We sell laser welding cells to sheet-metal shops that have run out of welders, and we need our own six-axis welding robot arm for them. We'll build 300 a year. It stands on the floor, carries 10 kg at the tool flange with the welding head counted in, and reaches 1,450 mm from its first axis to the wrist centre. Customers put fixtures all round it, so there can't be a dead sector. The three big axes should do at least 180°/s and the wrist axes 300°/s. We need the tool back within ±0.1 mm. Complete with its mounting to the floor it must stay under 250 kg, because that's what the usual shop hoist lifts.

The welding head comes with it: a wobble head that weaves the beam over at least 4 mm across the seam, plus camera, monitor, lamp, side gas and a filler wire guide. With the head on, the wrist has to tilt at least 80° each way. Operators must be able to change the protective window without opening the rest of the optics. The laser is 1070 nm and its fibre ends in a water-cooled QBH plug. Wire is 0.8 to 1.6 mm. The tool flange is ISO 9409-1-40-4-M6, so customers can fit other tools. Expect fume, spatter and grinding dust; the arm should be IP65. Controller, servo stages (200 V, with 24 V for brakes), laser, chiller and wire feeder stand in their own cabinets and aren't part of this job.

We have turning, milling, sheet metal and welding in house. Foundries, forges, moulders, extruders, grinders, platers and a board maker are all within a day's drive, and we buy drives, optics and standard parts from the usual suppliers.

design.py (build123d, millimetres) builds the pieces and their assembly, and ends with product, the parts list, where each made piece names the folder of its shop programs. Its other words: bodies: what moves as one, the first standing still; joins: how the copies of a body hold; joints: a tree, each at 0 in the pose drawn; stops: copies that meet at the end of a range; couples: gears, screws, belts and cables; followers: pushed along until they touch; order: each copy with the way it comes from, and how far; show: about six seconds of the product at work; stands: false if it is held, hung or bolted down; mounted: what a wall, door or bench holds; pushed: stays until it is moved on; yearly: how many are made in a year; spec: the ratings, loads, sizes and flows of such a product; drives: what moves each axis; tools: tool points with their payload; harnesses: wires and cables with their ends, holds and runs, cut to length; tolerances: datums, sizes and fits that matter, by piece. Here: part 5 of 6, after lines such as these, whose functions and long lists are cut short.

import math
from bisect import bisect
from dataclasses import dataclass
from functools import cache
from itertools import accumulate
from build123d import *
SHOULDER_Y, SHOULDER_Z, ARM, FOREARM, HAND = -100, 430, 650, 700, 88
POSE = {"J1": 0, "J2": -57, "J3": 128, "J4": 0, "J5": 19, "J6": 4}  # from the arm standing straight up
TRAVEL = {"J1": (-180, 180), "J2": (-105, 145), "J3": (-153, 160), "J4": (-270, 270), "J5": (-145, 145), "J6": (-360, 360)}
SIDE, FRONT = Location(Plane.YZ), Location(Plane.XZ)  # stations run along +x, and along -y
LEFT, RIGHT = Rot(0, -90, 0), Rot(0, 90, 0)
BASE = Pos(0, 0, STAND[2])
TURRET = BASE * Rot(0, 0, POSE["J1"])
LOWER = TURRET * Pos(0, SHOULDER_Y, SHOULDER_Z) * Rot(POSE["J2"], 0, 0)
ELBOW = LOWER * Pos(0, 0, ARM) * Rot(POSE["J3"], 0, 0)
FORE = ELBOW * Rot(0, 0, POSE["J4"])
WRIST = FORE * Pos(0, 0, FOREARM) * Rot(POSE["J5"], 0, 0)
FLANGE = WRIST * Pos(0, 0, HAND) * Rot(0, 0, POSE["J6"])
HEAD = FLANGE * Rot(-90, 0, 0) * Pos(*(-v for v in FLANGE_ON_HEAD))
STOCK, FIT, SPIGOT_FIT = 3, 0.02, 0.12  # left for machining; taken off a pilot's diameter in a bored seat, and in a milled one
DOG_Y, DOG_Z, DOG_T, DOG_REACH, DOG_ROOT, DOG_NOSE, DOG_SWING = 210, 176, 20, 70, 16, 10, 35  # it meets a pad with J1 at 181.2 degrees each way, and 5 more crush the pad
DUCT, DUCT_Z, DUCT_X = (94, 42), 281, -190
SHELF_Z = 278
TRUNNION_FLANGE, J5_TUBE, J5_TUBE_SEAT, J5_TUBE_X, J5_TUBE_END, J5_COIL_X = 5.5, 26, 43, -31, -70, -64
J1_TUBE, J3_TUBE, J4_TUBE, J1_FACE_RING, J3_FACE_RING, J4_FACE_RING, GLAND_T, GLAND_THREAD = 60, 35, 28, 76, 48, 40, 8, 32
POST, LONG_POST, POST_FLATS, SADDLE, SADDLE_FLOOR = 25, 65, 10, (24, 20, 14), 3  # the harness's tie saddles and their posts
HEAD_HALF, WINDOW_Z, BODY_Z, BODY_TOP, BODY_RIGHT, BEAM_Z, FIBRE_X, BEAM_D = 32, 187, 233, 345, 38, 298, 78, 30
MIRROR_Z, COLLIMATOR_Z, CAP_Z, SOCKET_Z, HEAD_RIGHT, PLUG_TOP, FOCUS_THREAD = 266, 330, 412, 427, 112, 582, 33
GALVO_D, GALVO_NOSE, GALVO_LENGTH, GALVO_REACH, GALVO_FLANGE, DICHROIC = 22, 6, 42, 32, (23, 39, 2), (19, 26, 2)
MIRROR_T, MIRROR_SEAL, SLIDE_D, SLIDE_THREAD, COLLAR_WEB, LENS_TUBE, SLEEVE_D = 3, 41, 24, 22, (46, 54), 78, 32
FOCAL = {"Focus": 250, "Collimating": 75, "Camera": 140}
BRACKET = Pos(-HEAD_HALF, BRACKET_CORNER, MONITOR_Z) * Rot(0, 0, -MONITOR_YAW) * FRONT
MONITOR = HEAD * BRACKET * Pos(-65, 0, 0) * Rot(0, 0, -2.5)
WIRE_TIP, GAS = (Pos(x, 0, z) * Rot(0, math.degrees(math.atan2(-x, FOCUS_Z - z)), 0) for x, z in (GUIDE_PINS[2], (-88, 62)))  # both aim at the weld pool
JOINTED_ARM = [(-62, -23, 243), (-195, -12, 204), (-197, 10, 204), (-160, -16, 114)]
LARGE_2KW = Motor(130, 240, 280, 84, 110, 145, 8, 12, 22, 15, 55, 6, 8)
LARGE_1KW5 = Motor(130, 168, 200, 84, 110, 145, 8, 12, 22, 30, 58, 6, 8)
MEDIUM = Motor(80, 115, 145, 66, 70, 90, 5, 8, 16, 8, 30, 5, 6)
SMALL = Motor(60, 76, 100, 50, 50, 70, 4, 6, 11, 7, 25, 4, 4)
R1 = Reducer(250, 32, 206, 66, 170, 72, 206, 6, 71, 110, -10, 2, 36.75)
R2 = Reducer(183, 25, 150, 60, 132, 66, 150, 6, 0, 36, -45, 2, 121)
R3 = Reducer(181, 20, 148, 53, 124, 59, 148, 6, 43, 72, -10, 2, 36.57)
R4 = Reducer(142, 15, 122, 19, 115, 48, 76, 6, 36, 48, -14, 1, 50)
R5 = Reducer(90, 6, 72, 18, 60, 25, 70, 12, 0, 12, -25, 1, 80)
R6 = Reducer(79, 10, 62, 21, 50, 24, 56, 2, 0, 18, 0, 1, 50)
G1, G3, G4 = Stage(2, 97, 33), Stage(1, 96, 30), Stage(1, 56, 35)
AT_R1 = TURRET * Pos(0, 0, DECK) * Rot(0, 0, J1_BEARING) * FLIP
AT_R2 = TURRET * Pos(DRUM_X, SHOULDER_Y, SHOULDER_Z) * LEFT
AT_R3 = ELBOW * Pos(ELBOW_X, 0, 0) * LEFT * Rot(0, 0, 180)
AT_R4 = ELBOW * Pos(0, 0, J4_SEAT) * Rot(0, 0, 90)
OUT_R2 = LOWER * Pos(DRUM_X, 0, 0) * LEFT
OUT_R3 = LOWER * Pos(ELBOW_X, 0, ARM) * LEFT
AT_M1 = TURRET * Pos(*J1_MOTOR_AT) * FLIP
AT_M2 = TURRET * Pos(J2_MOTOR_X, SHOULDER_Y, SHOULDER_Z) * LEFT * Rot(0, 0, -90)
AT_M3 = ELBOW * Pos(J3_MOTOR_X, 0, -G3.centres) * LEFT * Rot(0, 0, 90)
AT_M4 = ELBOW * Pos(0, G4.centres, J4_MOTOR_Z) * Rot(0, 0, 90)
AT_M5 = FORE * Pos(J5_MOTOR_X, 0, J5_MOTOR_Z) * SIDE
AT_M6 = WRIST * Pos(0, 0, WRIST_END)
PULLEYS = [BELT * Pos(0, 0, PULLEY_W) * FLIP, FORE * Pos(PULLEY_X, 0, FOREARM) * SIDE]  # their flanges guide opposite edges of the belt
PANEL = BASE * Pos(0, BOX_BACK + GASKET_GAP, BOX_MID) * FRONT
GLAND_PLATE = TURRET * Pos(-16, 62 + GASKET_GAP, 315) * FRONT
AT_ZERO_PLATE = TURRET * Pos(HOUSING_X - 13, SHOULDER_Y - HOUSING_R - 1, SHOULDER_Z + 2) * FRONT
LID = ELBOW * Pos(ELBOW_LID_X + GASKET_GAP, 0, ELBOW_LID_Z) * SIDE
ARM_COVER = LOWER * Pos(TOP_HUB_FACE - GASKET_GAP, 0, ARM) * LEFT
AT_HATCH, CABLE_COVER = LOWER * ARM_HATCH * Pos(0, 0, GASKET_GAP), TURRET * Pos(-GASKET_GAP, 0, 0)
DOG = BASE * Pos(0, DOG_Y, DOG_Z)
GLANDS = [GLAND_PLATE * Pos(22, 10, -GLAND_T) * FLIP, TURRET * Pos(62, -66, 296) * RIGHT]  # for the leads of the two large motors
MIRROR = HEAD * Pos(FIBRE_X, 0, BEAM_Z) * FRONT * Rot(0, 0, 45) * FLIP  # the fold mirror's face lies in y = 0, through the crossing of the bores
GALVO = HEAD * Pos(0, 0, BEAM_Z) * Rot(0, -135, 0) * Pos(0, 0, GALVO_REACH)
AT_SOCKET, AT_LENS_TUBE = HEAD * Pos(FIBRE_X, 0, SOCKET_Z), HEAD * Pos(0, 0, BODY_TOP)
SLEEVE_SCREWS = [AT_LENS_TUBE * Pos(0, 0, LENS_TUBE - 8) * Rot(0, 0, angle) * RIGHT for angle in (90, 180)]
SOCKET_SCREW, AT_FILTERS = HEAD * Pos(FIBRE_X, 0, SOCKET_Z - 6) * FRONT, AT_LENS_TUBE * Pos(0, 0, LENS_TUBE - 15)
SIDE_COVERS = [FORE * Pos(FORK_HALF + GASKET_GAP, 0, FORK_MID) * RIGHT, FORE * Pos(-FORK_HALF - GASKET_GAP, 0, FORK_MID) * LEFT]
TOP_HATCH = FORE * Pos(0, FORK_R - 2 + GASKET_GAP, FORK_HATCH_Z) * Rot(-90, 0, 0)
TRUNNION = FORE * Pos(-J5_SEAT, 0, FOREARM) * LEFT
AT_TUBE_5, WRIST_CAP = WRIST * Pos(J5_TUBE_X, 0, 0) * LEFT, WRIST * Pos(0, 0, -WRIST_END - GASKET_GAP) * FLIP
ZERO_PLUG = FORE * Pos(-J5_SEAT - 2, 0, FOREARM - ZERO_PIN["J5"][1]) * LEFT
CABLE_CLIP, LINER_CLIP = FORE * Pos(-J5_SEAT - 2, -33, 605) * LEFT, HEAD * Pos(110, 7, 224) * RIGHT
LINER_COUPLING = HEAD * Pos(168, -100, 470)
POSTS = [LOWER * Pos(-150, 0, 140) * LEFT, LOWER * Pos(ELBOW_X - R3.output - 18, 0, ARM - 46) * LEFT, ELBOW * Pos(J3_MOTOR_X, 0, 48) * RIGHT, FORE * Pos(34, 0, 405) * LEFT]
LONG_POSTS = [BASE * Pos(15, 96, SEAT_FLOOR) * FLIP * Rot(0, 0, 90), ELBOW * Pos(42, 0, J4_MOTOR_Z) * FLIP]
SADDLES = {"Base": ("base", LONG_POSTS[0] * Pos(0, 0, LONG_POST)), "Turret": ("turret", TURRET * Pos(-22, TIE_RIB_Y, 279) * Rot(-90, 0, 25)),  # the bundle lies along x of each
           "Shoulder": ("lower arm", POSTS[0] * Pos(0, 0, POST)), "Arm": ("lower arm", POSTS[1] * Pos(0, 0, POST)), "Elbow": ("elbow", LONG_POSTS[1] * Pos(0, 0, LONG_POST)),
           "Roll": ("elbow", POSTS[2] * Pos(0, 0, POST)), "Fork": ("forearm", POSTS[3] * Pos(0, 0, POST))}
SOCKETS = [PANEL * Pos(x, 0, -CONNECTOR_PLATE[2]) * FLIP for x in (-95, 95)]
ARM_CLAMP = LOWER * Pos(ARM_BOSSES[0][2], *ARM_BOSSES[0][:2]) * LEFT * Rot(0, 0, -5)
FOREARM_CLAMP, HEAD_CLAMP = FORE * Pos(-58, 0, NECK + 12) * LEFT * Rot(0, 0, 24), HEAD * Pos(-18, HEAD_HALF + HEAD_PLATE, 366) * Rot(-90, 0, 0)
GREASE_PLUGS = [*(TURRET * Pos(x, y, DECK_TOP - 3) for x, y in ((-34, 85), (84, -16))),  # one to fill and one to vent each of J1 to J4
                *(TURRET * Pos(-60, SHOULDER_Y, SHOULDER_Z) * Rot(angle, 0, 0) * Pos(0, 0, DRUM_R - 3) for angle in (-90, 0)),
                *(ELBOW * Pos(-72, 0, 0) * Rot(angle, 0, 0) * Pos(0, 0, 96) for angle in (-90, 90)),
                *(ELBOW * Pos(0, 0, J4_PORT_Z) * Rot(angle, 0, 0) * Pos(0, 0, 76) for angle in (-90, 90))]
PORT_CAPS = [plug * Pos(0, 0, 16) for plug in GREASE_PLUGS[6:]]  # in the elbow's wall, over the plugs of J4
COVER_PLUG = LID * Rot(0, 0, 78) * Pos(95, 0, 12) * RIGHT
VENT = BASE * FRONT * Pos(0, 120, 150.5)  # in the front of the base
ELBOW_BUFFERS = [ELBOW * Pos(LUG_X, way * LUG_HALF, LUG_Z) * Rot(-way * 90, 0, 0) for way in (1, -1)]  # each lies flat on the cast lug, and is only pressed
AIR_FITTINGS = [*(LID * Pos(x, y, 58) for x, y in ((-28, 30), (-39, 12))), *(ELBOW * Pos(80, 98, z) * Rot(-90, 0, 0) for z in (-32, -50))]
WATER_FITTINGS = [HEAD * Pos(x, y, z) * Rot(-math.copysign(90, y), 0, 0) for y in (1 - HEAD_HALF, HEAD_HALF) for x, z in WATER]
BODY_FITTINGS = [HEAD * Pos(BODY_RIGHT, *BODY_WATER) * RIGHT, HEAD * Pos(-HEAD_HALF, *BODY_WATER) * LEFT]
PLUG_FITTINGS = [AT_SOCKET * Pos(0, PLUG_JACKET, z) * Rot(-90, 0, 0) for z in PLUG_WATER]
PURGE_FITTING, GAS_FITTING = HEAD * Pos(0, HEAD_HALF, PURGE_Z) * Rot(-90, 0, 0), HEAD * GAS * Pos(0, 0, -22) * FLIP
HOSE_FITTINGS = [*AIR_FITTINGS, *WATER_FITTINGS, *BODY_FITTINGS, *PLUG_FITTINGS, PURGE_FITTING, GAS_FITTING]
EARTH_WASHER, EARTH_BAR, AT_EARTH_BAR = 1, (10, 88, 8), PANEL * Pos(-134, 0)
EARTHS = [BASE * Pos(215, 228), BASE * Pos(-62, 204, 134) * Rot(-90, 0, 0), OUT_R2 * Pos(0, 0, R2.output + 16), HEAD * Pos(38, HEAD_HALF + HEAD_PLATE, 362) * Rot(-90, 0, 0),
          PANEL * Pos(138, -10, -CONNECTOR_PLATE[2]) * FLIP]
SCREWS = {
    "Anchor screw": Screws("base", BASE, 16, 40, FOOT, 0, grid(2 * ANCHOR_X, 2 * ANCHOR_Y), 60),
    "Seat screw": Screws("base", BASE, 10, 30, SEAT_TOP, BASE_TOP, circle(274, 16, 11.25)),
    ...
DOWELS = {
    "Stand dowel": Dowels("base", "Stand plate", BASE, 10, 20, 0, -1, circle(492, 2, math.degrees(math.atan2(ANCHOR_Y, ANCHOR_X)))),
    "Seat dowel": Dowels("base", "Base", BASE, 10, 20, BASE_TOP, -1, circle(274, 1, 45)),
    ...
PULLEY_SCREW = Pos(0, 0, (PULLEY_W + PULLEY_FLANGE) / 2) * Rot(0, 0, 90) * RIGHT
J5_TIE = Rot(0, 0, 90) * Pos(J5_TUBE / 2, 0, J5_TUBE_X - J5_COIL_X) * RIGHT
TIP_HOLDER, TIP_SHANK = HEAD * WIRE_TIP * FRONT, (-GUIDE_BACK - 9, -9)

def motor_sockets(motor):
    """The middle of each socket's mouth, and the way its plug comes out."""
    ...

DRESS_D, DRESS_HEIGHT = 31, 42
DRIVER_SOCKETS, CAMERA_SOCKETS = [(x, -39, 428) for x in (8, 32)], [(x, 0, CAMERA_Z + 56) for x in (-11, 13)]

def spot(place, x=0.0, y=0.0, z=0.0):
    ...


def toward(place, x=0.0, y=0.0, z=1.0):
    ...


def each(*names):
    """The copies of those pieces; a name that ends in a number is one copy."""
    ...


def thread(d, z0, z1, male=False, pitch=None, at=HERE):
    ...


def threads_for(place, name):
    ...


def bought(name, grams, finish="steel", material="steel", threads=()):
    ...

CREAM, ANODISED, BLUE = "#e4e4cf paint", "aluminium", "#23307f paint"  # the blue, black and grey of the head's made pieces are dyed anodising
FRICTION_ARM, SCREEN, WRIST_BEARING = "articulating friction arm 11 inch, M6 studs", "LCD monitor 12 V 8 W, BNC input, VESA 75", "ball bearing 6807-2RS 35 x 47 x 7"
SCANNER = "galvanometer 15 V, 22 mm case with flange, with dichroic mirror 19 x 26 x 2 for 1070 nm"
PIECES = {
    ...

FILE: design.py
    "Cable gland": bought("split cable gland M32x1.5, IP66, for leads with plugs, insert 7 to 8 mm", 25, "black plastic", "PA6", [thread(GLAND_THREAD, 0, -8, True, 1.5)]),
    "Sleeve clamp": bought("hinged clamp for conduit 23, on a steel M8 stand-off", 55, "black plastic", "PA6", [thread(8, 0, -10, True)]),
    "Hose fitting": bought("push-in fitting 6 mm, M5", 6, "chrome", "brass", [thread(5, 0, -4, True)]),
    **{f"{name} lens": bought(f"coated fused silica lens 32 mm, focal length {f}", 11, "clear", "glass") for name, f in FOCAL.items()},
    "Fold mirror": bought("dielectric mirror 34 x 38 x 3, 1070 nm", 9, "clear", "glass"),
    "Dichroic mirror": bought(SCANNER, 2, "clear", "glass"),
    "Blocking filter": bought("laser blocking filter 25 x 2, optical density 6 at 1070 nm", 2.5, "clear", "glass"),
    "Grey filter": bought("neutral density filter 25 x 2, optical density 1", 2.5, "clear", "glass"),
    "Protective window": bought("fused silica window 32 x 3", 5, "clear", "glass"),
    "Galvanometer": bought(SCANNER, 100, "black paint", "aluminium"),
    "Driver box": bought("galvanometer driver 15 V 2 A", 140, ANODISED, "aluminium"),
    "Camera": bought("C-mount video camera 12 V 2 W", 130, "#9c1626 paint", "aluminium", [thread(25.4, 0, 8, pitch=0.794)]),
    "Fibre plug": bought("water-cooled QBH fibre plug with M22x1 receiver, on a fibre with break-monitoring wires", 330, "chrome", "stainless steel",
                         [thread(SLIDE_THREAD, COLLAR_WEB[1] + FIT, COLLAR_WEB[1] + 10, pitch=1), *[thread(5, 0, -6, at=AT_SOCKET.inverse() * fitting) for fitting in PLUG_FITTINGS]]),
    "Monitor": bought(SCREEN, 480, "#242527 plastic", "ABS", threads_for(MONITOR, "Monitor screw")),
    "Monitor screen": bought(SCREEN, 70, "#0b0e14 paint", "glass"),
    "Lamp": bought("LED gooseneck lamp 12 V 3 W", 240, "chrome"),
    "Jointed arm": bought(FRICTION_ARM, 110, "#1673b4 paint", "aluminium"),
    "Jointed arm root": bought(FRICTION_ARM, 35, "black paint", "aluminium", [thread(6, -HEAD_HALF, 7 - HEAD_HALF, True, at=SIDE * Pos(*JOINTED_ARM[0][1:]))]),
    "Jointed arm end": bought(FRICTION_ARM, 40, "black paint", "aluminium", [thread(6, -14, -5, True, at=GAS * Pos(15, 0))]),
    "Jointed arm knob": bought(FRICTION_ARM, 25, "black plastic", "PA6"),
}


def stator(axis):
    return [f"{axis} motor", f"{axis} brake", f"{axis} encoder"]


def casing(axis):
    return [f"{axis} reducer case", f"{axis} main bearing"]


def fitting_at(place):
    return f"Hose fitting-{HOSE_FITTINGS.index(place) + 1}"


def saddle(name):
    return f"Tie saddle-{list(SADDLES).index(name) + 1}"


LINKS = {
    "base": ["Stand plate", "Base", "Reducer seat", "Connector plate", "Connector gasket", "Battery board", "Board spacer", "Base socket", "J1 cable tube", "J1 reducer output",
             "J1 tube O-ring", "J1 face O-ring", "Long tie post-1", "Earth washer-1", "Earth washer-2", "Earth washer-5", "Earth bar", "Dog pivot", "Stop pad", "Vent plug"],
    "stop dog": ["Stop dog"],
    "turret": ["Turret", *casing("J1"), *casing("J2"), *stator("J1"), *stator("J2"), "Striker", "Gland plate", "Cable gland-1", "Cable gland-2", "Cable shelf", "Cable housing", "Cable cover", "Cable cover gasket",
               "Shoulder buffer", "J1 lip seal", "J2 lip seal", "J1 O-ring", "J2 O-ring", "Large spigot O-ring", *[f"Grease plug-{k}" for k in range(1, 5)], "Rear buffer", "Gland gasket", "Zero plate"],
    "lower arm": ["Lower arm", "Arm hatch", "Arm cover", "J2 reducer output", "J3 reducer output", "J3 cable tube", "J3 tube O-ring", "J3 face O-ring", "Earth washer-3", "Tie post-1", "Tie post-2", "Sleeve clamp-1",
                  "Arm hatch gasket", "Arm cover gasket", "Shoulder lip seal"],
    "elbow": ["Elbow housing", "Elbow cover", "Cover plug", "Elbow gasket", "Elbow buffer-1", "Elbow buffer-2", "J4 housing", *casing("J3"), *casing("J4"), *stator("J3"), *stator("J4"), "J3 lip seal", "J4 lip seal",
              "J3 O-ring", "J4 O-ring", "Small spigot O-ring", "J4 motor O-ring", *[f"Grease plug-{k}" for k in range(5, 9)], "Port cap", "Tie post-3", "Long tie post-2", *map(fitting_at, AIR_FITTINGS)],
    "forearm": ["J4 hub", "J4 cable tube", "J4 reducer output", "Forearm tube", "Fork", "Belt cover", "Side cover", "Fork hatch", "J5 motor plate", *stator("J5"), *casing("J5"), "Belt", "Trunnion",
                "Side gasket-1", "Side gasket-2", "Hatch gasket", "Wrist bearing inner ring", "Tie post-4", "Cable clip", "Zero hole plug", "Sleeve clamp-2", "J4 tube O-ring", "J4 face O-ring", "J5 input bearing-1"],
    "wrist": ["Wrist housing", "Wrist cap", "Wrist bearing outer ring", "J5 reducer output", "J6 motor plate", *stator("J6"), *casing("J6"), "J6 O-ring", "J6 motor O-ring", "J5 input bearing-2",
              "Wrist gasket", "J5 cable tube"],
    "tool": ["Tool flange", "J6 reducer output", "Flange dowel", "Flange adapter", "Head plate", "Head body", "Mirror holder", "Dichroic mirror", "Mirror block", "Mirror cover", "Galvanometer", "Driver box",
             "Collimator block", "Collimator cap", "Focus lens", "Collimating lens", "Camera lens", "Lens ring-1", "Lens ring-2", "Fibre socket", "Locking ring", "Focus collar", "Fibre plug", "Lens tube", "Camera", "Window block",
             "Window drawer", "Protective window", "Nozzle tube", "Nozzle", "Guide block", "Guide bar", "Guide link", "Tip holder", "Wire tip", "Clamping set screw-1", "Clamping set screw-2", "Gas clamp",
             "Gas nozzle", "Jointed arm", "Jointed arm root", "Jointed arm end", "Jointed arm knob", "Monitor bracket", "Monitor", "Monitor screen", "Lamp", "Sleeve clamp-3", "Earth washer-4",
             "Mirror holder O-ring", "Mirror jack screw", "Fibre slide", "Camera sleeve", "Camera set screw-1", "Camera set screw-2", "Window ring", "Window O-ring", "Drawer O-ring-1", "Drawer O-ring-2",
             "Fold mirror", "Beam O-ring", "Galvanometer O-ring", "Socket set screw", "Aperture ring", "Blocking filter", "Grey filter", "Tip holder nut",
             "Liner clip", "Liner fitting", "Liner coupling", *map(fitting_at, HOSE_FITTINGS[len(AIR_FITTINGS):])],
    **{f"{axis} input": [f"{axis} reducer input", f"{axis} gear"] for axis in ("J1", "J3", "J4")},
    **{f"{axis} rotor": [f"{axis} rotor", f"{axis} pinion", f"{axis} pinion washer"] for axis in ("J1", "J3", "J4")},
    "J2 rotor": ["J2 rotor", "J2 reducer input", "J2 sealing washer"],
    "J6 rotor": ["J6 rotor", "J6 reducer input", "J6 generator washer"],
    "J5 rotor": ["J5 rotor", "Pulley-1", "Pulley set screw, thread lock-1"],
    "J5 input": ["J5 reducer input", "Pulley-2", "Pulley set screw, thread lock-2"],
}


def hinge(name, on, moves, place):
    limits = {"range": [end - POSE[name] for end in TRAVEL[name]]} if name in TRAVEL else {}
    return {"name": name, "type": "hinge", "on": on, "moves": moves, "at": spot(place), "axis": toward(place), **limits}


JOINTS = [
    hinge("J1", "base", "turret", TURRET), hinge("J2", "turret", "lower arm", LOWER * SIDE), hinge("J3", "lower arm", "elbow", ELBOW * SIDE),
    hinge("J4", "elbow", "forearm", FORE), hinge("J5", "forearm", "wrist", WRIST * SIDE), hinge("J6", "wrist", "tool", FLANGE),
    *[hinge(name, on, name, place) for name, on, place in (
        ("J1 input", "turret", AT_R1), ("J1 rotor", "turret", AT_M1), ("J2 rotor", "turret", AT_M2), ("J3 input", "elbow", AT_R3), ("J3 rotor", "elbow", AT_M3),
        ("J4 input", "elbow", AT_R4), ("J4 rotor", "elbow", AT_M4), ("J5 input", "forearm", PULLEYS[1]), ("J5 rotor", "forearm", AT_M5), ("J6 rotor", "wrist", AT_M6))],
    {**hinge("stop dog", "base", "stop dog", DOG), "range": [-DOG_SWING, DOG_SWING]},
]
COUPLES = [
    *[{"follows": f"{axis} {body}", "drive": axis, "ratio": ratio, "between": each(f"{axis} reducer input", f"{axis} reducer output"), "unit": True} for axis, body, ratio in (
        ("J1", "input", R1.ratio), ("J2", "rotor", -R2.ratio), ("J3", "input", R3.ratio), ("J4", "input", -R4.ratio), ("J5", "input", -R5.ratio), ("J6", "rotor", -R6.ratio))],
    *[{"follows": f"{axis} rotor", "drive": f"{axis} input", "ratio": -stage.wheel / stage.pinion, "between": each(f"{axis} pinion", f"{axis} gear")} for axis, stage in (("J1", G1), ("J3", G3), ("J4", G4))],
    {"follows": "J5 rotor", "drive": "J5 input", "between": ["Pulley-1", "Pulley-2"], "belt": "Belt-1"},
]


def put(place, travel, *names):
    """Those pieces come in along z of place, from its negative side if travel is negative."""
    return {"put": each(*names), "from": toward(place, z=math.copysign(1, travel)), "travel": abs(travel)}


def first(*names):
    return {"put": each(*names)}


def screw(*names):
    return [put(SCREWS[n].frame, -SCREWS[n].way * (SCREWS[n].length + 2), n) for n in names]


def fittings(*places):
    return [put(place, 12, fitting_at(place)) for place in places]


def pin(*names):
    return [put(DOWELS[n].frame, -DOWELS[n].way * DOWELS[n].length, n) for n in names]


def mount(name, travel=30, aside=None):
    """A tie saddle and its screw; aside: the move by which the saddle clears the rim of its hatch."""
    place = SADDLES[name][1]
    way = {"put": [saddle(name)], "path": [toward(place, z=20), aside, toward(place, z=travel - 20)]} if aside else put(place, travel, saddle(name))
    return [way, *screw(f"{name} saddle screw")]


def group(name, *steps):
    return {"group": name, "steps": list(steps)}


def whole_motor(axis):
    return [*stator(axis), f"{axis} rotor"]


def whole_reducer(axis):
    return [*casing(axis), f"{axis} reducer output", f"{axis} reducer input"]


def geared_motor(axis, place, *o_ring):
    return group(f"{axis} drive", first(*whole_motor(axis)), *[put(place, 80, n) for n in o_ring], put(place, 60, f"{axis} pinion"), put(place, 30, f"{axis} pinion washer"), *screw(f"{axis} pinion screw, thread lock"))


def geared_reducer(axis, place, *o_ring):
    return group(f"{axis} gearing", first(*whole_reducer(axis)), *[put(place, -30, n) for n in o_ring], put(place, -30, f"{axis} gear"), *screw(f"{axis} gear screw, thread lock"))


ORDER = [
    first("Stand plate"), *pin("Stand dowel"),
    geared_reducer("J1", AT_R1, "J1 O-ring"),
    group("turret", first("Turret"), *pin("Cable housing dowel"), put(TURRET, -60, "J1 lip seal"), put(TURRET, -60, "@J1 gearing"), *screw("J1 case screw"), put(TURRET, -80, "Striker"), *screw("Striker screw")),
    group("pedestal", first("Base"), *pin("Seat dowel"), put(BASE, 80, "Reducer seat"), *screw("Seat screw"), put(BASE, 50, "J1 output dowel"), put(BASE, 50, "J1 face O-ring"),
          *[put(BASE, 45, n) for n in ("Stop pad", "Stop dog", "Dog pivot")], *screw("Left stop pad screw", "Right stop pad screw"), put(BASE, 120, "@turret"), *screw("J1 output screw"),
          put(BASE, -130, "J1 tube O-ring"), put(BASE, -260, "J1 cable tube"), *screw("J1 tube screw"), put(LONG_POSTS[0], 130, "Long tie post-1"), *mount("Base", 50)),
    put(BASE, 60, "@pedestal"), *screw("Anchor screw"), put(VENT, 20, "Vent plug"),
    geared_motor("J1", AT_M1, "Large spigot O-ring-1"), put(AT_M1, -120, "@J1 drive"), *screw("J1 motor screw"),
    put(GLANDS[1], 12, "Cable gland-2"), put(TURRET, 30, "Cable shelf"), *screw("Shelf screw"), *[put(GREASE_PLUGS[k], 30, f"Grease plug-{k + 1}") for k in range(4)],
    put(TURRET, 20, "Rear buffer"), *screw("Rear buffer screw"), *mount("Turret", 110, toward(TURRET, z=20)), put(AT_R2, 60, "J2 lip seal"),
    group("J2 gearing", first(*casing("J2"), "J2 reducer output"), put(AT_R2, -60, "J2 O-ring")), put(AT_R2, 140, "@J2 gearing"), *screw("J2 case screw"),
    group("J2 drive", first(*whole_motor("J2")), put(AT_M2, 60, "J2 reducer input"), put(AT_M2, 10, "J2 sealing washer"), *screw("J2 gear draw bolt, thread lock")), put(AT_M2, -190, "@J2 drive"), *screw("J2 motor screw"),
    put(TURRET * FRONT, 30, "Shoulder buffer"), *screw("Shoulder buffer screw"),
    group("arm", first("Lower arm"), put(OUT_R2, -90, "J2 output dowel"), put(OUT_R3, -90, "J3 output dowel")), put(OUT_R2, 140, "@arm"), *screw("J2 output screw"),
    geared_reducer("J3", AT_R3, "J3 O-ring"), geared_motor("J3", AT_M3, "Small spigot O-ring"), geared_reducer("J4", AT_R4, "J4 O-ring"), geared_motor("J4", AT_M4),
    group("roll", first("J4 housing"), put(ELBOW, 60, "J4 lip seal"), put(ELBOW, 50, "@J4 gearing"), *screw("J4 case screw"), put(ELBOW, -10, "J4 motor O-ring"), put(ELBOW, -50, "@J4 drive"), *screw("J4 motor screw"),
          put(ELBOW, -110, "Long tie post-2"), *mount("Elbow", 50)),
    group("hub", first("J4 hub"), put(FORE, -40, "J4 output dowel"), put(FORE, -40, "J4 face O-ring"), put(FORE, 40, "Forearm dowel")),
    group("elbow", first("Elbow housing"), put(AT_R3, 50, "J3 lip seal"), put(AT_R3, 70, "@J3 gearing"), *screw("J3 case screw"),
          *[{"put": each(n), "path": [toward(ELBOW, 26, 0, 0), toward(ELBOW, 0, 0, 120)]} for n in ("Tie post-3", saddle("Roll"), "Roll saddle screw")], put(AT_M3, -230, "@J3 drive"), *screw("J3 motor screw"),
          put(ELBOW, 160, "@roll"), *screw("J4 housing screw"), put(FORE, 70, "@hub"), *screw("J4 output screw"), put(FORE, 20, "J4 tube O-ring"), put(FORE, 110, "J4 cable tube"), *screw("J4 tube screw"),
          *[put(place, 20, f"Elbow buffer-{k + 1}") for k, place in enumerate(ELBOW_BUFFERS)], *screw("Rear elbow buffer screw", "Front elbow buffer screw"),
          *[put(GREASE_PLUGS[k], 30, f"Grease plug-{k + 1}") for k in range(4, 8)], *[put(place, 20, f"Port cap-{k + 1}") for k, place in enumerate(PORT_CAPS)]),
    put(AT_R3, -70, "J3 face O-ring"), put(AT_R3, -90, "@elbow"), *screw("J3 output screw"),
    put(OUT_R3, 120, "J3 tube O-ring"), put(OUT_R3, 240, "J3 cable tube"), *screw("J3 tube screw"), put(POSTS[0], 130, "Tie post-1"), *mount("Shoulder", 110), put(POSTS[1], 130, "Tie post-2"), *mount("Arm", 110, toward(LOWER, z=30)),
    group("J6 drive", first("J6 motor plate"), put(WRIST, -10, "J6 motor O-ring"), put(WRIST, -40, *whole_motor("J6")), *screw("J6 motor screw, thread sealant"),
          put(WRIST, 30, "J6 reducer input"), put(WRIST, 10, "J6 generator washer"), *screw("J6 generator screw, thread lock")),
    group("J6 gearing", first(*casing("J6"), "J6 reducer output"), put(WRIST, -10, "J6 O-ring")),
    group("J5 drive", first("J5 motor plate"), put(AT_M5, -40, *whole_motor("J5")), *screw("J5 motor screw"), put(AT_M5, 30, "Pulley-1"), put(PULLEYS[0] * PULLEY_SCREW, 20, "Pulley set screw, thread lock-1")),
    group("J5 gearing", first(*whole_reducer("J5"), "J5 input bearing-1", "J5 input bearing-2"), put(AT_M5, 30, "Pulley-2"), put(PULLEYS[1] * PULLEY_SCREW, 20, "Pulley set screw, thread lock-2")),
    group("trunnion", first("Trunnion"), put(TRUNNION, -20, "Wrist bearing inner ring", "Wrist bearing outer ring")),  # pressed on by its inner ring
    group("forearm", first("Fork"), put(FORE, 130, "Wrist housing"), put(AT_M5, 50, "@J5 gearing"), put(TRUNNION, 120, "J5 output screw"), put(TRUNNION, 50, "J5 cable tube"),
          put(TRUNNION, 50, "@trunnion"), *screw("Trunnion screw", "J5 case screw"), put(ZERO_PLUG, 20, "Zero hole plug"),  # the reducer's case is screwed down last, where the two bearings have settled it
          put(WRIST, 130, "@J6 drive"), put(WRIST, 40, "@J6 gearing"), *screw("J6 case screw"), put(FLANGE, 20, "Tool flange"), *screw("Tool flange screw"),
          put(AT_M5, 130, "@J5 drive"), *screw("J5 plate screw"), {"put": ["Belt-1"], "in_place": "wound"},  # endless: laid over the pulleys with the motor slid in, then tensioned
          put(POSTS[3], 110, "Tie post-4"), *mount("Fork", 90), *pin("Neck dowel"), put(FORE, -30, "Forearm tube"), *screw("Neck screw")),
    put(FORE, 80, "@forearm"), *[put(FORE, 20, *each("Forearm screw")[k:k + 4]) for k in range(0, 16, 4)],
    put(AT_R2, 20, "Shoulder lip seal"), put(AT_R2, 40, "Cable housing"), *screw("Cable housing screw"), put(AT_ZERO_PLATE, 10, "Zero plate"), *screw("Zero plate screw"),
    put(EARTHS[1], 40, "Earth washer-2"), put(EARTHS[2], 150, "Earth washer-3"),
    group("gland", first("Gland plate"), put(GLANDS[0], 12, "Cable gland-1")), put(GLAND_PLATE, -90, "Gland gasket"), put(GLAND_PLATE, -90, "@gland"), *screw("Gland plate screw"),
    *screw("Base earth stud", "Arm earth stud"),  # through the harness's rings, by the open mouths of base and cable housing
    group("panel", first("Connector plate"), put(PANEL, -30, "Base socket"), *screw("Power socket screw", "Signal socket screw"), put(PANEL, 20, "Earth bar"), *screw("Earth bar screw"),
          put(PANEL, 20, "Board spacer"), put(PANEL, 20, "Battery board"), *screw("Board screw")),
    put(PANEL, -20, "Connector gasket"), put(PANEL, -60, "@panel"), *screw("Connector plate screw"), put(CABLE_CLIP, 20, "Cable clip"), *screw("Cable clip screw"),
    put(EARTHS[0], 10, "Earth washer-1"), put(EARTHS[4], 10, "Earth washer-5"), *screw("Stand earth stud", "Panel earth stud"),
    put(AT_R2, 20, "Cable cover gasket"), put(AT_R2, 30, "Cable cover"), *screw("Cable cover screw"), put(AT_HATCH, 20, "Arm hatch gasket"), put(AT_HATCH, 20, "Arm hatch"), *screw("Arm hatch screw"),
    put(ARM_COVER, 20, "Arm cover gasket"), put(ARM_COVER, 20, "Arm cover"), *screw("Arm cover screw"),
    put(LID, 20, "Elbow gasket"), put(LID, 30, "Elbow cover"), *screw("Elbow cover screw"), put(COVER_PLUG, 20, "Cover plug"),
    *[{"put": each(n), "path": [toward(WRIST_CAP, z=12), toward(WRIST, 0, 120, 0)]} for n in ("Wrist gasket", "Wrist cap")],
    *[{"put": [copy], "path": [toward(WRIST_CAP, z=11), toward(WRIST_CAP, 0, 3 * y, 0)]} for copy, (x, y) in zip(each("Wrist cap screw"), SCREWS["Wrist cap screw"].points)],
    put(SIDE_COVERS[0], 30, "Side gasket-1"), put(SIDE_COVERS[1], 30, "Side gasket-2"), put(TOP_HATCH, 20, "Hatch gasket"),
    put(SIDE_COVERS[0], 30, "Belt cover"), put(SIDE_COVERS[1], 30, "Side cover"), put(TOP_HATCH, 20, "Fork hatch"), *screw("Belt cover screw", "Wire cover screw", "Fork hatch screw"),
    *fittings(*AIR_FITTINGS), put(ARM_CLAMP, 20, "Sleeve clamp-1"), put(FOREARM_CLAMP, 20, "Sleeve clamp-2"),
    put(FLANGE, 20, "Flange dowel"), put(FLANGE, 30, "Flange adapter"), *screw("Adapter screw"), *pin("Adapter dowel"), put(FLANGE, 20, "Head plate"), *screw("Head plate screw"), put(HEAD_CLAMP, 20, "Sleeve clamp-3"),
    put(EARTHS[3], 10, "Earth washer-4"), *screw("Head earth stud"),
    group("mirror", first("Mirror holder"), put(MIRROR, -60, "Mirror holder O-ring"), put(MIRROR * FRONT, 30, "Fold mirror")),
    group("scanner", first("Galvanometer", "Dichroic mirror"), put(GALVO, -50, "Galvanometer O-ring")),
    group("filters", first("Camera sleeve"), *[put(HEAD, -15, n) for n in ("Grey filter", "Blocking filter", "Aperture ring")]),
    group("drawer", first("Window drawer"), *[put(HEAD, 15, n) for n in ("Window O-ring", "Protective window", "Window ring", "Drawer O-ring-1")], put(HEAD, -10, "Drawer O-ring-2")),
    group("collimator", first("Collimator block"), *pin("Collimator cap dowel"), put(HEAD, 20, "Collimating lens"), put(HEAD, 20, "Lens ring-2"), put(HEAD * SIDE, -20, "Driver box"), *screw("Driver box screw"),
          *fittings(*WATER_FITTINGS)),
    group("head", first("Head body"), *pin("Head dowel", "Mirror block dowel"), put(GALVO, 80, "@scanner"), *screw("Galvanometer screw"), *fittings(*BODY_FITTINGS), put(HEAD, -20, "Focus lens"), put(HEAD, -20, "Lens ring-1"),
          put(HEAD * SIDE, 20, "Beam O-ring-2"), put(HEAD * SIDE, 20, "Mirror block"), *screw("Mirror block screw"),
          *pin("Mirror holder dowel"), put(MIRROR, 60, "@mirror"), *screw("Mirror holder screw"), put(MIRROR, 10, "Mirror jack screw"),
          put(HEAD * FRONT, 20, "Beam O-ring-1"), put(HEAD * FRONT, 20, "Mirror cover"), *screw("Mirror cover screw"),
          put(HEAD, 30, "Beam O-ring-3"), put(HEAD, 30, "@collimator"), *screw("Collimator screw"), put(HEAD, 30, "Beam O-ring-4"), put(HEAD, 30, "Collimator cap"), *screw("Collimator cap screw"),
          *[put(HEAD, 50, n) for n in ("Fibre socket", "Locking ring", "Fibre slide", "Focus collar")], *screw("Slide key screw"), put(SOCKET_SCREW, 20, "Socket set screw"),
          *[put(HEAD, 50, n) for n in ("Camera lens", "Lens tube", "@filters", "Camera", "Fibre plug")], *[put(place, 10, f"Camera set screw-{k + 1}") for k, place in enumerate(SLEEVE_SCREWS)],
          put(HEAD, -20, "Window block"), *screw("Window block screw"), put(HEAD * FRONT, 70, "@drawer"), *screw("Drawer screw"), put(HEAD, -20, "Nozzle tube"), put(HEAD, -20, "Nozzle"),
          *fittings(*PLUG_FITTINGS, PURGE_FITTING), put(HEAD * SIDE, -20, "Jointed arm", "Jointed arm root", "Jointed arm end", "Jointed arm knob")),
    put(FLANGE, 70, "@head"), *screw("Head body screw"),
    group("guide", first("Guide block"), *pin("Guide block dowel")), put(HEAD, -20, "@guide"), *screw("Guide block screw"),
    put(HEAD * FRONT, -20, "Guide bar"), *screw("Guide bar screw"), put(HEAD * FRONT, 20, "Guide link"), *screw("Guide link screw"),
    group("tip", first("Tip holder"), put(TIP_HOLDER, -30, "Tip holder nut-1")), put(TIP_HOLDER, 30, "@tip"), put(TIP_HOLDER, -15, "Tip holder nut-2"),
    put(HEAD * WIRE_TIP, -70, "Wire tip"), put(TIP_HOLDER, 10, "Clamping set screw-1"),
    put(HEAD * WIRE_TIP, -10, "Liner fitting"), put(LINER_CLIP, 10, "Liner clip"), *screw("Liner clip screw"), put(LINER_COUPLING, 20, "Liner coupling"),
    group("side gas", first("Gas clamp"), put(HEAD * GAS, 40, "Gas nozzle"), put(HEAD * GAS * FRONT, 10, "Clamping set screw-2"), *fittings(GAS_FITTING)), put(HEAD * GAS, 11, "@side gas"),
    put(HEAD * SIDE, -20, "Monitor bracket"), *screw("Monitor bracket screw"), put(HEAD * BRACKET, -15, "Lamp"), *screw("Lamp screw"), put(MONITOR, 20, "Monitor", "Monitor screen"), *screw("Monitor screw"),
]


def upright(j1, j2, j3, turn=0):
    """The pose with the first three axes at those angles and the head upright."""
    angles = {"J1": j1, "J2": j2, "J3": j3, "J4": 0, "J5": 90 - j2 - j3, "J6": turn}
    return {axis: angle - POSE[axis] for axis, angle in angles.items()}


SHOW = [
    {"move": upright(-90, 5, 105), "seconds": 1.2},
    {"move": upright(-30, 28, 92, -10), "seconds": 0.9},
    {"light": True, "seconds": 0.2},
    {"move": upright(0, 17, 108), "seconds": 0.9, "steady": True},
    {"move": upright(30, 28, 92, 10), "seconds": 0.9, "steady": True},
    {"move": {**upright(92, 0, 95, -40), "J4": 45, "J5": 15}, "seconds": 1.2},
    {"move": dict.fromkeys(POSE, 0), "seconds": 1.3},
]

# Supplies come from the controller's cabinet, whose two-channel stop circuit cuts the servo stages, drops the brakes and inhibits the laser.
#   200 V three-phase from six servo stages (9, 11, 4.5, 1.6, 1.6 and 0.9 A): power socket, U V W and earth of each motor
#   24 V from six brake outputs (0.8 A at most each): power socket, two wires to each brake
#   5 V, 0.6 A and six RS-485 pairs: signal socket, battery board, a screened supply cable and a screened twisted pair to each encoder; the board's cell keeps the turns counted
#   15 V, 2 A and the scan signal for the galvanometer's driver, 12 V, 1.2 A for camera, monitor and lamp: process bundle
#   Earth: the power socket's leading contact to the earth bar, and from there to each motor and to studs on base and lower arm; connector plate to stand; process bundle to a stud on the head
#   Screens: each has a pin of its own (FG) in every plug, from the encoder's case to the board, whose spacers bond it to the connector plate
MOTOR_WIRES = {1: ("AWG16", 9), 2: ("AWG14", 11), 3: ("AWG20", 4.5), 4: ("AWG24", 1.6), 5: ("AWG24", 1.6), 6: ("AWG24", 0.9)}
ENCODER_CABLES = {"3x0.08 screened robot cable": [("+5V", "red", 0.1), ("GND", "black", 0.1), ("VBAT", "orange", 0.01), ("FG", "screen", 0)],
                  "2x0.08 screened twisted pair robot cable": [("SD{}_A", "blue", 0.02), ("SD{}_B", "white", 0.02), ("FG", "screen", 0)]}
ENCODER_CORES = [core for cores in ENCODER_CABLES.values() for core in cores]
ENCODER_PLUGS = {"J2": (3, 4, 5, 6), "J3": (1, 2)}  # the axes on each of the board's plugs


def end(on, by, place, at, out, **more):
    return {"on": on, "by": by, "at": spot(place, *at), "out": toward(place, *out), **more}


def tie(on, place, at, along):
    return {"tie": on, "at": spot(place, *at), "along": toward(place, *along)}


def saddled(name, d):
    """A tie through that saddle, round a bundle of the diameter d."""
    return tie(saddle(name), SADDLES[name][1], (0, 0, SADDLE[2] + d / 2), (1, 0, 0))


def taped(on, place, at, along):
    # a cable tie on an adhesive mount
    return {"by": "tape", "on": on, "at": spot(place, *at), "along": toward(place, *along)}


def led(place, *points):
    return [spot(place, *p) for p in points]


def socket_back(k):
    return end("Connector plate-1", "heavy-duty 40", SOCKETS[k], (0, 0, -12), (0, 0, -1), drawn=f"Base socket-{k + 1}", amps=16, keyed="coding pins")


def hose_end(place):
    return end(fitting_at(place), "fitting", place, (0, 0, 18), (0, 0, 1))


def earth_ring(name, k, out):
    return end(f"{name} earth stud-1", "ring M5", EARTHS[k], (0, 0, 0), out, row=toward(EARTHS[k]))


def motor_plugs(k, motor, place, **step):
    """The two M23 shells go on after their leads have passed the glands; every other plug passes the joints whole."""
    kinds = ("M23 6", "M17 8") if motor.side > 100 else ("Micro-Fit 2x3", "CLIK-Mate 2x4")
    return {f"{name}{k}": end(f"J{k} motor-1", by, place, *socket, row=toward(place, 1, 0, 0), keyed="by the length of its branch", fitted_in_place=by == "M23 6", **step)
            for name, by, socket in zip("me", kinds, motor_sockets(motor))}


def elbow_plugs(way, mates=None):
    """The two pairs behind the elbow's cover at which the forearm's harness parts."""
    return {name: end("J3 motor-1", by, ELBOW, (62, y, z), (way, 0, 0), row=toward(ELBOW), **({"mates": f"{mates}.{name}"} if mates else {}))
            for name, by, y, z in (("forearm power", "Micro-Fit 2x6", -44, -42), ("forearm signals", "CLIK-Mate 2x7", -44, -70))}


def wrist_plugs(way, mates=None):
    return {name: end("Fork-1", by, FORE, (-52, y, 492), (0, 0, way), row=toward(FORE, 1, 0, 0), keyed="by the length of its branch", **({"mates": f"{mates}.{name}"} if mates else {}))
            for name, by, y in (("m6", "Micro-Fit 2x3", 37), ("e6", "CLIK-Mate 2x4", -37))}


def motor_wires(k, source, start, to, finish=1, earth=None):
    """From pin start of one plug to pin finish of the next, onward; earth: where the earth wire begins, if not in that plug."""
    size, amps = MOTOR_WIRES[k]
    cores = [(f"U{k}", size, "red", amps), (f"V{k}", size, "white", amps), (f"W{k}", size, "black", amps), ("PE", size, "green-yellow", 0),
             *[(f"BRAKE{k}{pole}", "AWG24", "yellow", 0.8 if k < 3 else 0.4) for pole in "+-"]]
    return [[net, earth if earth and net == "PE" else f"{source}.{start + i}", f"{to}.{finish + i}", f"{gauge} PTFE flex 600 V {colour}", load] for i, (net, gauge, colour, load) in enumerate(cores)]


def encoder_cables(k, source, start, to, finish=1):
    offsets = [0, *accumulate(map(len, ENCODER_CABLES.values()))]
    return [{"kind": kind, "d": 2, "from": source, "to": to, "cores": [[net.format(k), str(start + i), str(finish + i), colour, amps] for i, (net, colour, amps) in enumerate(cores, offset)]}
            for offset, (kind, cores) in zip(offsets, ENCODER_CABLES.items())]


def braided(*via):
    """Through a joint: the wires lie loose and greased in an open braid, and are tied with the axis at mid-travel. Each twists on its own; the stiffest bears 900 degrees a metre."""
    return {"via": list(via), "cover": "braid"}


def wrist_coil():
    """A turn and a half round the cable tube of J5 at mid-travel: it winds to 1.9 turns and unwinds to 1.1, so the wires only bend."""
    sweep, steps = 540 - POSE["J5"], 12
    return [spot(FORE * Pos(J5_COIL_X, 0, FOREARM) * LEFT * Rot(0, 0, sweep * k / steps - 90), 36 - 18 * k / steps) for k in range(steps)]


SIGNAL_NETS = ["+5V_IN", "GND", *[f"SD{k}_{line}" for k in range(1, 7) for line in "AB"], "BAT_SENSE", "FG"]
ENCODER_PINS = len(ENCODER_CORES)
HARNESSES = [
    {"name": "Arm", "after": "Earth washer-3",
     "ends": {"power": socket_back(0), "earth bar": end("Earth bar-1", "ferrule", AT_EARTH_BAR, (0, 0, EARTH_BAR[2]), (0, 0, 1), row=toward(PANEL, 0, 1, 0), pitch=7),
              **{f"board {ref}": {"board": "Battery board-1", "ref": ref} for ref in ENCODER_PLUGS},
              **motor_plugs(1, LARGE_1KW5, AT_M1, after="Gland plate screw-1"), **motor_plugs(2, LARGE_2KW, AT_M2), **motor_plugs(3, MEDIUM, AT_M3), **motor_plugs(4, SMALL, AT_M4), **elbow_plugs(1, "Forearm"),
              "base earth": earth_ring("Base", 1, (0, 1, 0)), "arm earth": earth_ring("Arm", 2, (1, 0, 0))},
     "holds": {"box": {"at": spot(BASE, -105, 150, 55), "along": toward(BASE, 0.6, -0.5, -0.6)},
               "base": saddled("Base", 14), "turret": saddled("Turret", 14),
               **{f"gland {k + 1}": {"by": f"Cable gland-{k + 1}", "at": spot(place, z=16), "along": toward(place), **step} for k, (place, step) in enumerate(zip(GLANDS, ({"after": "@gland"}, {})))},
               "shelf": tie("Cable shelf-1", TURRET, (170, -66, SHELF_Z + 10), (1, 0, 0)), "pad": {**taped("J1 motor-1", TURRET, (43, 95, 400), (0, 0, 1)), "after": "Gland plate screw-1"},
               "shoulder": saddled("Shoulder", 11), "arm": saddled("Arm", 11), "elbow": saddled("Elbow", 11)},
     "runs": [["power", 100, "box"], ["earth bar", 100, "box"], ["base earth", 135, *led(BASE, (-66, 200, 95)), "box"],
              {"via": ["box", 230, *led(BASE, (-70, 130, 28), (-40, 175, 22), (0, 160, 24)), "base"], "cover": "sleeve"},  # slack to draw the plate out 100 and change the cell
              *[{"via": [f"board {ref}", 260, *led(BASE, (50, 180, z), (90, 160, 40), (30, 140, 24)), "base"], "cover": "ties"} for ref, z in zip(ENCODER_PLUGS, (50, 70))],
              braided("base", 365, *led(BASE, (14, 45, 28), (8, 5, 70), (6, 0, 130), (8, -2, 225), (2, -4, 262)), "turret"),
              {"via": ["turret", 195, *led(TURRET, (-48, 0, 297), (-48, 12, 324), (-24, 24, 338), (2, 44, 328)), "gland 1", 150, *led(TURRET, (10, 130, 335), (30, 128, 360), (42, 100, 372)), "pad"], "cover": "sleeve"},
              {"via": ["pad", 235, *led(TURRET, (46, 110, 470), (95, 140, 505), (134, 150, 475)), "m1"], "cover": "sleeve"},
              {"via": ["pad", 170, *led(TURRET, (42, 105, 450), (62, 135, 480), (86, 150, 460)), "e1"], "cover": "sleeve"},
              {"via": ["turret", 220, *led(TURRET, (-50, -6, 300), (-46, -14, 326), (-18, -28, 322), (14, -56, 300)), "gland 2", 100, "shelf"], "cover": "sleeve"},
              {"via": ["shelf", 220, *led(TURRET, (240, -72, 294), (282, -98, 322), (255, -122, 345)), "m2"], "cover": "sleeve"},
              {"via": ["shelf", 165, *led(TURRET, (228, -62, 292), (256, -66, 318), (232, -75, 344)), "e2"], "cover": "sleeve"},
              braided("turret", 640, *led(TURRET, (-80, 0, 286), (-190, 0, DUCT_Z), (-268, -8, 280), (-296, -40, 325), (-292, -80, 385), (-262, -105, 425)), *led(LOWER, (-215, 0, 35)), "shoulder"),
              {"via": ["shoulder", 475, *led(LOWER, (-195, 5, 330)), "arm"], "cover": "sleeve"},
              braided("arm", 310, *led(LOWER, (-212, 4, 640), (-170, 0, ARM), (-55, 0, ARM)), "elbow"),
              *[["elbow", 88, *led(ELBOW, (66, y, 14), (84, y, 10)), name] for name, y in (("m3", 8), ("e3", -8))],
              *[["elbow", length, *led(ELBOW, (x, 8, 4), (x, y - 6, -4)), name] for name, length, x, y in (("m4", 140, 82, 53), ("e4", 115, 74, 37))],
              *[["elbow", length, *led(ELBOW, (x, -24, -6), (x + 4, -44, z)), name] for name, length, x, z in (("forearm power", 130, 92, -32), ("forearm signals", 180, 104, -56))],
              ["shoulder", 245, *led(LOWER, (-200, 22, 180), (-186, 42, 165), (-174, 22, 70)), "arm earth"]],

     "wires": [*[wire for k in MOTOR_WIRES for wire in motor_wires(k, "power", 6 * k - 5, *((f"m{k}", 1) if k < 5 else ("forearm power", 6 * (k - 5) + 1)), f"earth bar.{k + 1}")],
               *[["PE", a, b, f"AWG{size} PTFE flex 600 V green-yellow"] for a, b, size in (("power.PE", "earth bar.1", 14), ("earth bar.8", "base earth.1", 14), ("earth bar.9", "arm earth.1", 18))]],
     "cables": [cable for ref, axes in ENCODER_PLUGS.items() for i, k in enumerate(axes)
                for cable in encoder_cables(k, f"board {ref}", ENCODER_PINS * i + 1, *((f"e{k}", 1) if k < 5 else ("forearm signals", ENCODER_PINS * (k - 5) + 1)))]},
    {"name": "Forearm", "after": "Earth washer-3",
     "ends": {**elbow_plugs(-1, "Arm"), **motor_plugs(5, SMALL, AT_M5), **wrist_plugs(-1, "Wrist")},
     "holds": {"elbow": saddled("Roll", 8), "fork": saddled("Fork", 8)},
     "runs": [*[[name, length, *led(ELBOW, (x, -50, z), (0, -28, 12)), "elbow"] for name, length, x, z in (("forearm power", 140, 18, -28), ("forearm signals", 180, 4, -50))],
              braided("elbow", 425, *led(FORE, (0, 0, 150), (0, 0, 300)), "fork"),
              *[["fork", 78, *led(FORE, (-18, y, 434)), name] for name, y in (("m5", 4), ("e5", -4))], *[["fork", 112, *led(FORE, (-28, y, 440)), name] for name, y in (("m6", 20), ("e6", -20))]],
     "wires": [wire for i, k in enumerate((5, 6)) for wire in motor_wires(k, "forearm power", 6 * i + 1, f"m{k}")],
     "cables": [cable for i, k in enumerate((5, 6)) for cable in encoder_cables(k, "forearm signals", ENCODER_PINS * i + 1, f"e{k}")]},
    {"name": "Wrist", "after": "Earth washer-3",
     "ends": {**wrist_plugs(1, "Forearm"), "motor": end("J6 motor-1", "lead", WRIST, (-21.5, 0, -31), (-0.3, 0, 0.95), pitch=0.5, row=toward(WRIST, 0, 1, 0))},
     "holds": {"cheek": {"by": "Cable clip-1", "at": spot(CABLE_CLIP, z=4.1), "along": toward(FORE)}, "tongue": tie("J5 cable tube-1", AT_TUBE_5 * J5_TIE, (0, 0, 2.8), (0.1, 1, 0))},
     "runs": [*[{"via": [name, length, *led(FORE, (-58, y, 552)), "cheek"], "cover": "sleeve"} for name, length, y in (("m6", 138, 2), ("e6", 114, -28))],
              braided("cheek", 335, *wrist_coil(), "tongue"),
              {"via": ["tongue", 108, *led(WRIST, (-64, 1, -17), (-62, -10, -8), (-54, -6, 3), (-40, 0, 4), (-26, 0, -7)), "motor"], "cover": "braid"}],
     "wires": motor_wires(6, "m6", 1, "motor"),
     "cables": encoder_cables(6, "e6", 1, "motor", 7)},
    {"name": "Stand bond", "after": "Earth washer-5",
     "ends": {"panel": earth_ring("Panel", 4, (0.7, 0.7, 0)), "stand": earth_ring("Stand", 0, (0, 1, 0))},
     "runs": [["panel", 160, *led(BASE, (175, 265, 55), (205, 290, 25)), "stand"]],
     "wires": [["PE", "panel.1", "stand.1", "AWG12 green-yellow"]]},
    {"name": "Signal", "after": "Board screw-1",
     "ends": {"socket": socket_back(1), "board": {"board": "Battery board-1", "ref": "J1"}},
     "runs": [{"via": ["socket", 130, *led(PANEL, (70, 0, 55)), "board"], "cover": "twisted"}],
     "wires": [[net, f"socket.{k + 1}", f"board.{k + 1}", f"AWG26 PTFE {'red' if k == 0 else 'black' if net == 'GND' else 'white' if k % 2 else 'blue'}", 0.6 if k < 2 else 0.02] for k, net in enumerate(SIGNAL_NETS)]},
    {"name": "Process",
     "ends": {"cabinet": {"by": "open", "at": spot(BASE, -270, 60, -4), "out": toward(BASE, 0.2, 0.8, 0.56)},
              "fibre": end("Fibre plug-1", "lead", HEAD, (FIBRE_X, 0, PLUG_TOP), (0, 0, 1)), "water in": hose_end(PLUG_FITTINGS[1]), "water out": hose_end(BODY_FITTINGS[1]),
              "gas": hose_end(GAS_FITTING), "purge": hose_end(PURGE_FITTING), "wire": end("Liner fitting-1", "fitting", HEAD * WIRE_TIP, (0, 0, -43), (0, 0, -1)),
              "scan power": end("Driver box-1", "M12 4", HEAD, DRIVER_SOCKETS[0], (0, 0, 1)), "scan signal": end("Driver box-1", "M12 8", HEAD, DRIVER_SOCKETS[1], (0, 0, 1)),
              "camera": end("Camera-1", "barrel", HEAD, CAMERA_SOCKETS[1], (0, 0, 1)), "monitor": end("Monitor-1", "barrel", MONITOR, (-20, 68, 0), (0, 0, -1)),
              "lamp": end("Lamp-1", "lead", HEAD * BRACKET, (-160, 0, -12), (1, 0, 0)), "earth": end("Head earth stud-1", "ring M5", EARTHS[3], (0, 0, 0), (0, -1, 0), row=toward(EARTHS[3]))},
     "holds": {**{name: {"by": f"Sleeve clamp-{k}", "at": spot(place, z=DRESS_HEIGHT), "along": toward(place, 1, 0, 0)} for k, name, place in ((1, "arm", ARM_CLAMP), (2, "forearm", FOREARM_CLAMP), (3, "head", HEAD_CLAMP))},
               "top": taped("Fibre plug-1", HEAD, (FIBRE_X - 20, 0, 566), (0, -1, 0)), "screen": taped("Monitor-1", MONITOR, (-75, 72, -3.5), (0, -1, 0)),
               "coupling": {"by": "Liner coupling-1", "at": spot(LINER_COUPLING), "along": toward(HEAD, z=-1)},
               "guide": {"by": "Liner clip-1", "at": spot(LINER_CLIP, z=3.3), "along": toward(HEAD, z=-1)}},
     "runs": [{"via": ["cabinet", 1450, *led(BASE, (-220, 385, 140), (-210, 570, 330), (-265, 415, 490), (-308, 255, 595)), "arm"], "cover": "grey conduit 23"},
              {"via": ["arm", 1060, *led(BASE, (-315, 480, 810), (-280, 630, 860), (-170, 560, 950), (-130, 400, 950), (-120, 260, 890)), "forearm"], "cover": "grey conduit 23"},
              {"via": ["forearm", 790, *led(FORE, (-112, 60, 470), (-150, 115, 640), (-175, 100, 800), (-130, 40, 880)), "head"], "cover": "grey conduit 23"},
              ["head", 535, *led(HEAD, (52, 105, 410), (72, 132, 500), (76, 138, 602), (78, 68, 668)), "fibre"],
              ["head", 280, *led(HEAD, (50, 108, 420), (74, 95, 520)), "water in"], ["head", 360, *led(HEAD, (25, 85, 400), (-20, 70, 425), (-78, 50, 360), (-85, 28, 275)), "water out"],
              ["head", 305, *led(HEAD, (50, 110, 350), (66, 115, 270), (25, 95, 212)), "purge"],
              {"via": ["head", 285, *led(HEAD, (40, 84, 420), (55, 62, 530)), "top"], "cover": "ties"},
              ["top", 155, *led(HEAD, (42, -46, 552), (14, -42, 505)), "scan power"], ["top", 145, *led(HEAD, (54, -46, 550), (38, -44, 505)), "scan signal"],
              ["top", 110, *led(HEAD, (46, -24, 580), (22, -12, 580)), "camera"],
              ["top", 470, *led(HEAD, (35, -40, 590), (-20, -40, 645), (-100, -42, 600), (-158, -48, 500)), "screen", 375, *led(HEAD, (-170, -10, 345), (-150, 35, 240), (-165, 28, 140)), "gas"],
              ["top", 225, *led(HEAD, (100, -60, 560), (158, -96, 535)), "coupling", 290, *led(HEAD, (160, -88, 400), (125, -25, 300)), "guide", 185, *led(HEAD, (130, 3, 140), (132, 0, 90)), "wire"],
              ["head", 255, *led(HEAD, (10, 70, 410), (-50, 50, 415), (-105, 10, 392)), "monitor"], ["head", 325, *led(HEAD, (12, 66, 404), (-50, 40, 400), (-130, -15, 335)), "lamp"],
              ["head", 115, *led(HEAD, (25, 80, 385), (38, 58, 402)), "earth"]],
     "wires": [["PE", "cabinet.1", "earth.1", "AWG16 PTFE green-yellow"]],
     "cables": [{"kind": kind, "d": d, "from": "cabinet", "to": to, **more} for kind, d, to, more in (
         ("yellow armoured fibre", 6, "fibre", {}), ("white PU hose 6x4", 6, "water in", {}), ("white PU hose 6x4", 6, "water out", {}), ("blue PU hose 6x4", 6, "gas", {}), ("white PTFE hose 4x2", 4, "wire", {}),
         ("white PU hose 6x4", 6, "purge", {}), ("4x0.34 robot cable", 5, "scan power", {"amps": 2}), ("8x0.14 screened robot cable", 5.5, "scan signal", {"amps": 0.1}),
         ("2x0.25 robot cable", 3.5, "camera", {"amps": 0.2}), ("2x0.25 robot cable", 3.5, "monitor", {"amps": 0.7}), ("2x0.25 robot cable", 3.5, "lamp", {"amps": 0.3}))]},
    *[{"name": name, "ends": {"a": a, "b": b}, "runs": [["a", length, *points, "b"]], "cables": [{"kind": kind, "d": d, "from": "a", "to": "b"}]} for name, kind, d, a, b, length, points in (
        ("Video", "coax", 3, end("Camera-1", "BNC", HEAD, CAMERA_SOCKETS[0], (0, 0, 1)), end("Monitor-1", "BNC", MONITOR, (5, 68, 0), (0, 0, -1)), 305, led(HEAD, (-14, 25, 575), (-40, 50, 500), (-80, 15, 405))),
        ("Scan", "8x0.08 cable", 4, end("Driver box-1", "M8 8", HEAD, (24, -43, 350), (0, 0, -1)), end("Galvanometer-1", "lead", GALVO, (GALVO_D / 2, 0, GALVO_LENGTH - 6), (1, 0, 0)), 230,
         led(HEAD, (12, -43, 280), (-35, -43, 260), (-78, -38, 272), (-88, -12, 284))),
        # The water passes the fibre plug, the collimator block twice, and the head body
        ("Plug water", "white PU hose 6x4", 6, hose_end(PLUG_FITTINGS[0]), hose_end(WATER_FITTINGS[2]), 200, led(HEAD, (80, 68, 495), (72, 82, 405))),
        ("Water loop", "white PU hose 6x4", 6, hose_end(WATER_FITTINGS[0]), hose_end(WATER_FITTINGS[1]), 155, led(HEAD, (55, -72, 364), (78, -92, 345), (101, -72, 364))),
        ("Body water", "white PU hose 6x4", 6, hose_end(WATER_FITTINGS[3]), hose_end(BODY_FITTINGS[0]), 230, led(HEAD, (98, 95, 345), (88, 95, 275), (80, 48, 256))),
        # The red hoses bridge spare air ports; their pipes inside the arm are left out
        ("Air loop", "red PU hose 6x4", 6, hose_end(AIR_FITTINGS[0]), hose_end(AIR_FITTINGS[2]), 295, led(ELBOW, (205, 10, -18), (168, 95, -24), (108, 140, -30))),
        ("Second air loop", "red PU hose 6x4", 6, hose_end(AIR_FITTINGS[1]), hose_end(AIR_FITTINGS[3]), 310, led(ELBOW, (208, 2, -36), (172, 95, -42), (108, 140, -48))))],
]


def fit(at, d, z, size, position=None, ra=1.6):
    """A round face about z of at, with the diameter of its position's zone."""
    return {"at": spot(at, -d / 2, 0, z), "size": size, "ra": ra, **({"position": position} if position else {})}


def drawing(face, register, *others):
    """The seating face and the register are the datums of the others."""
    return {"general": "ISO 2768-mK", "datums": [list(face), register["at"]], "features": [register, *others]}
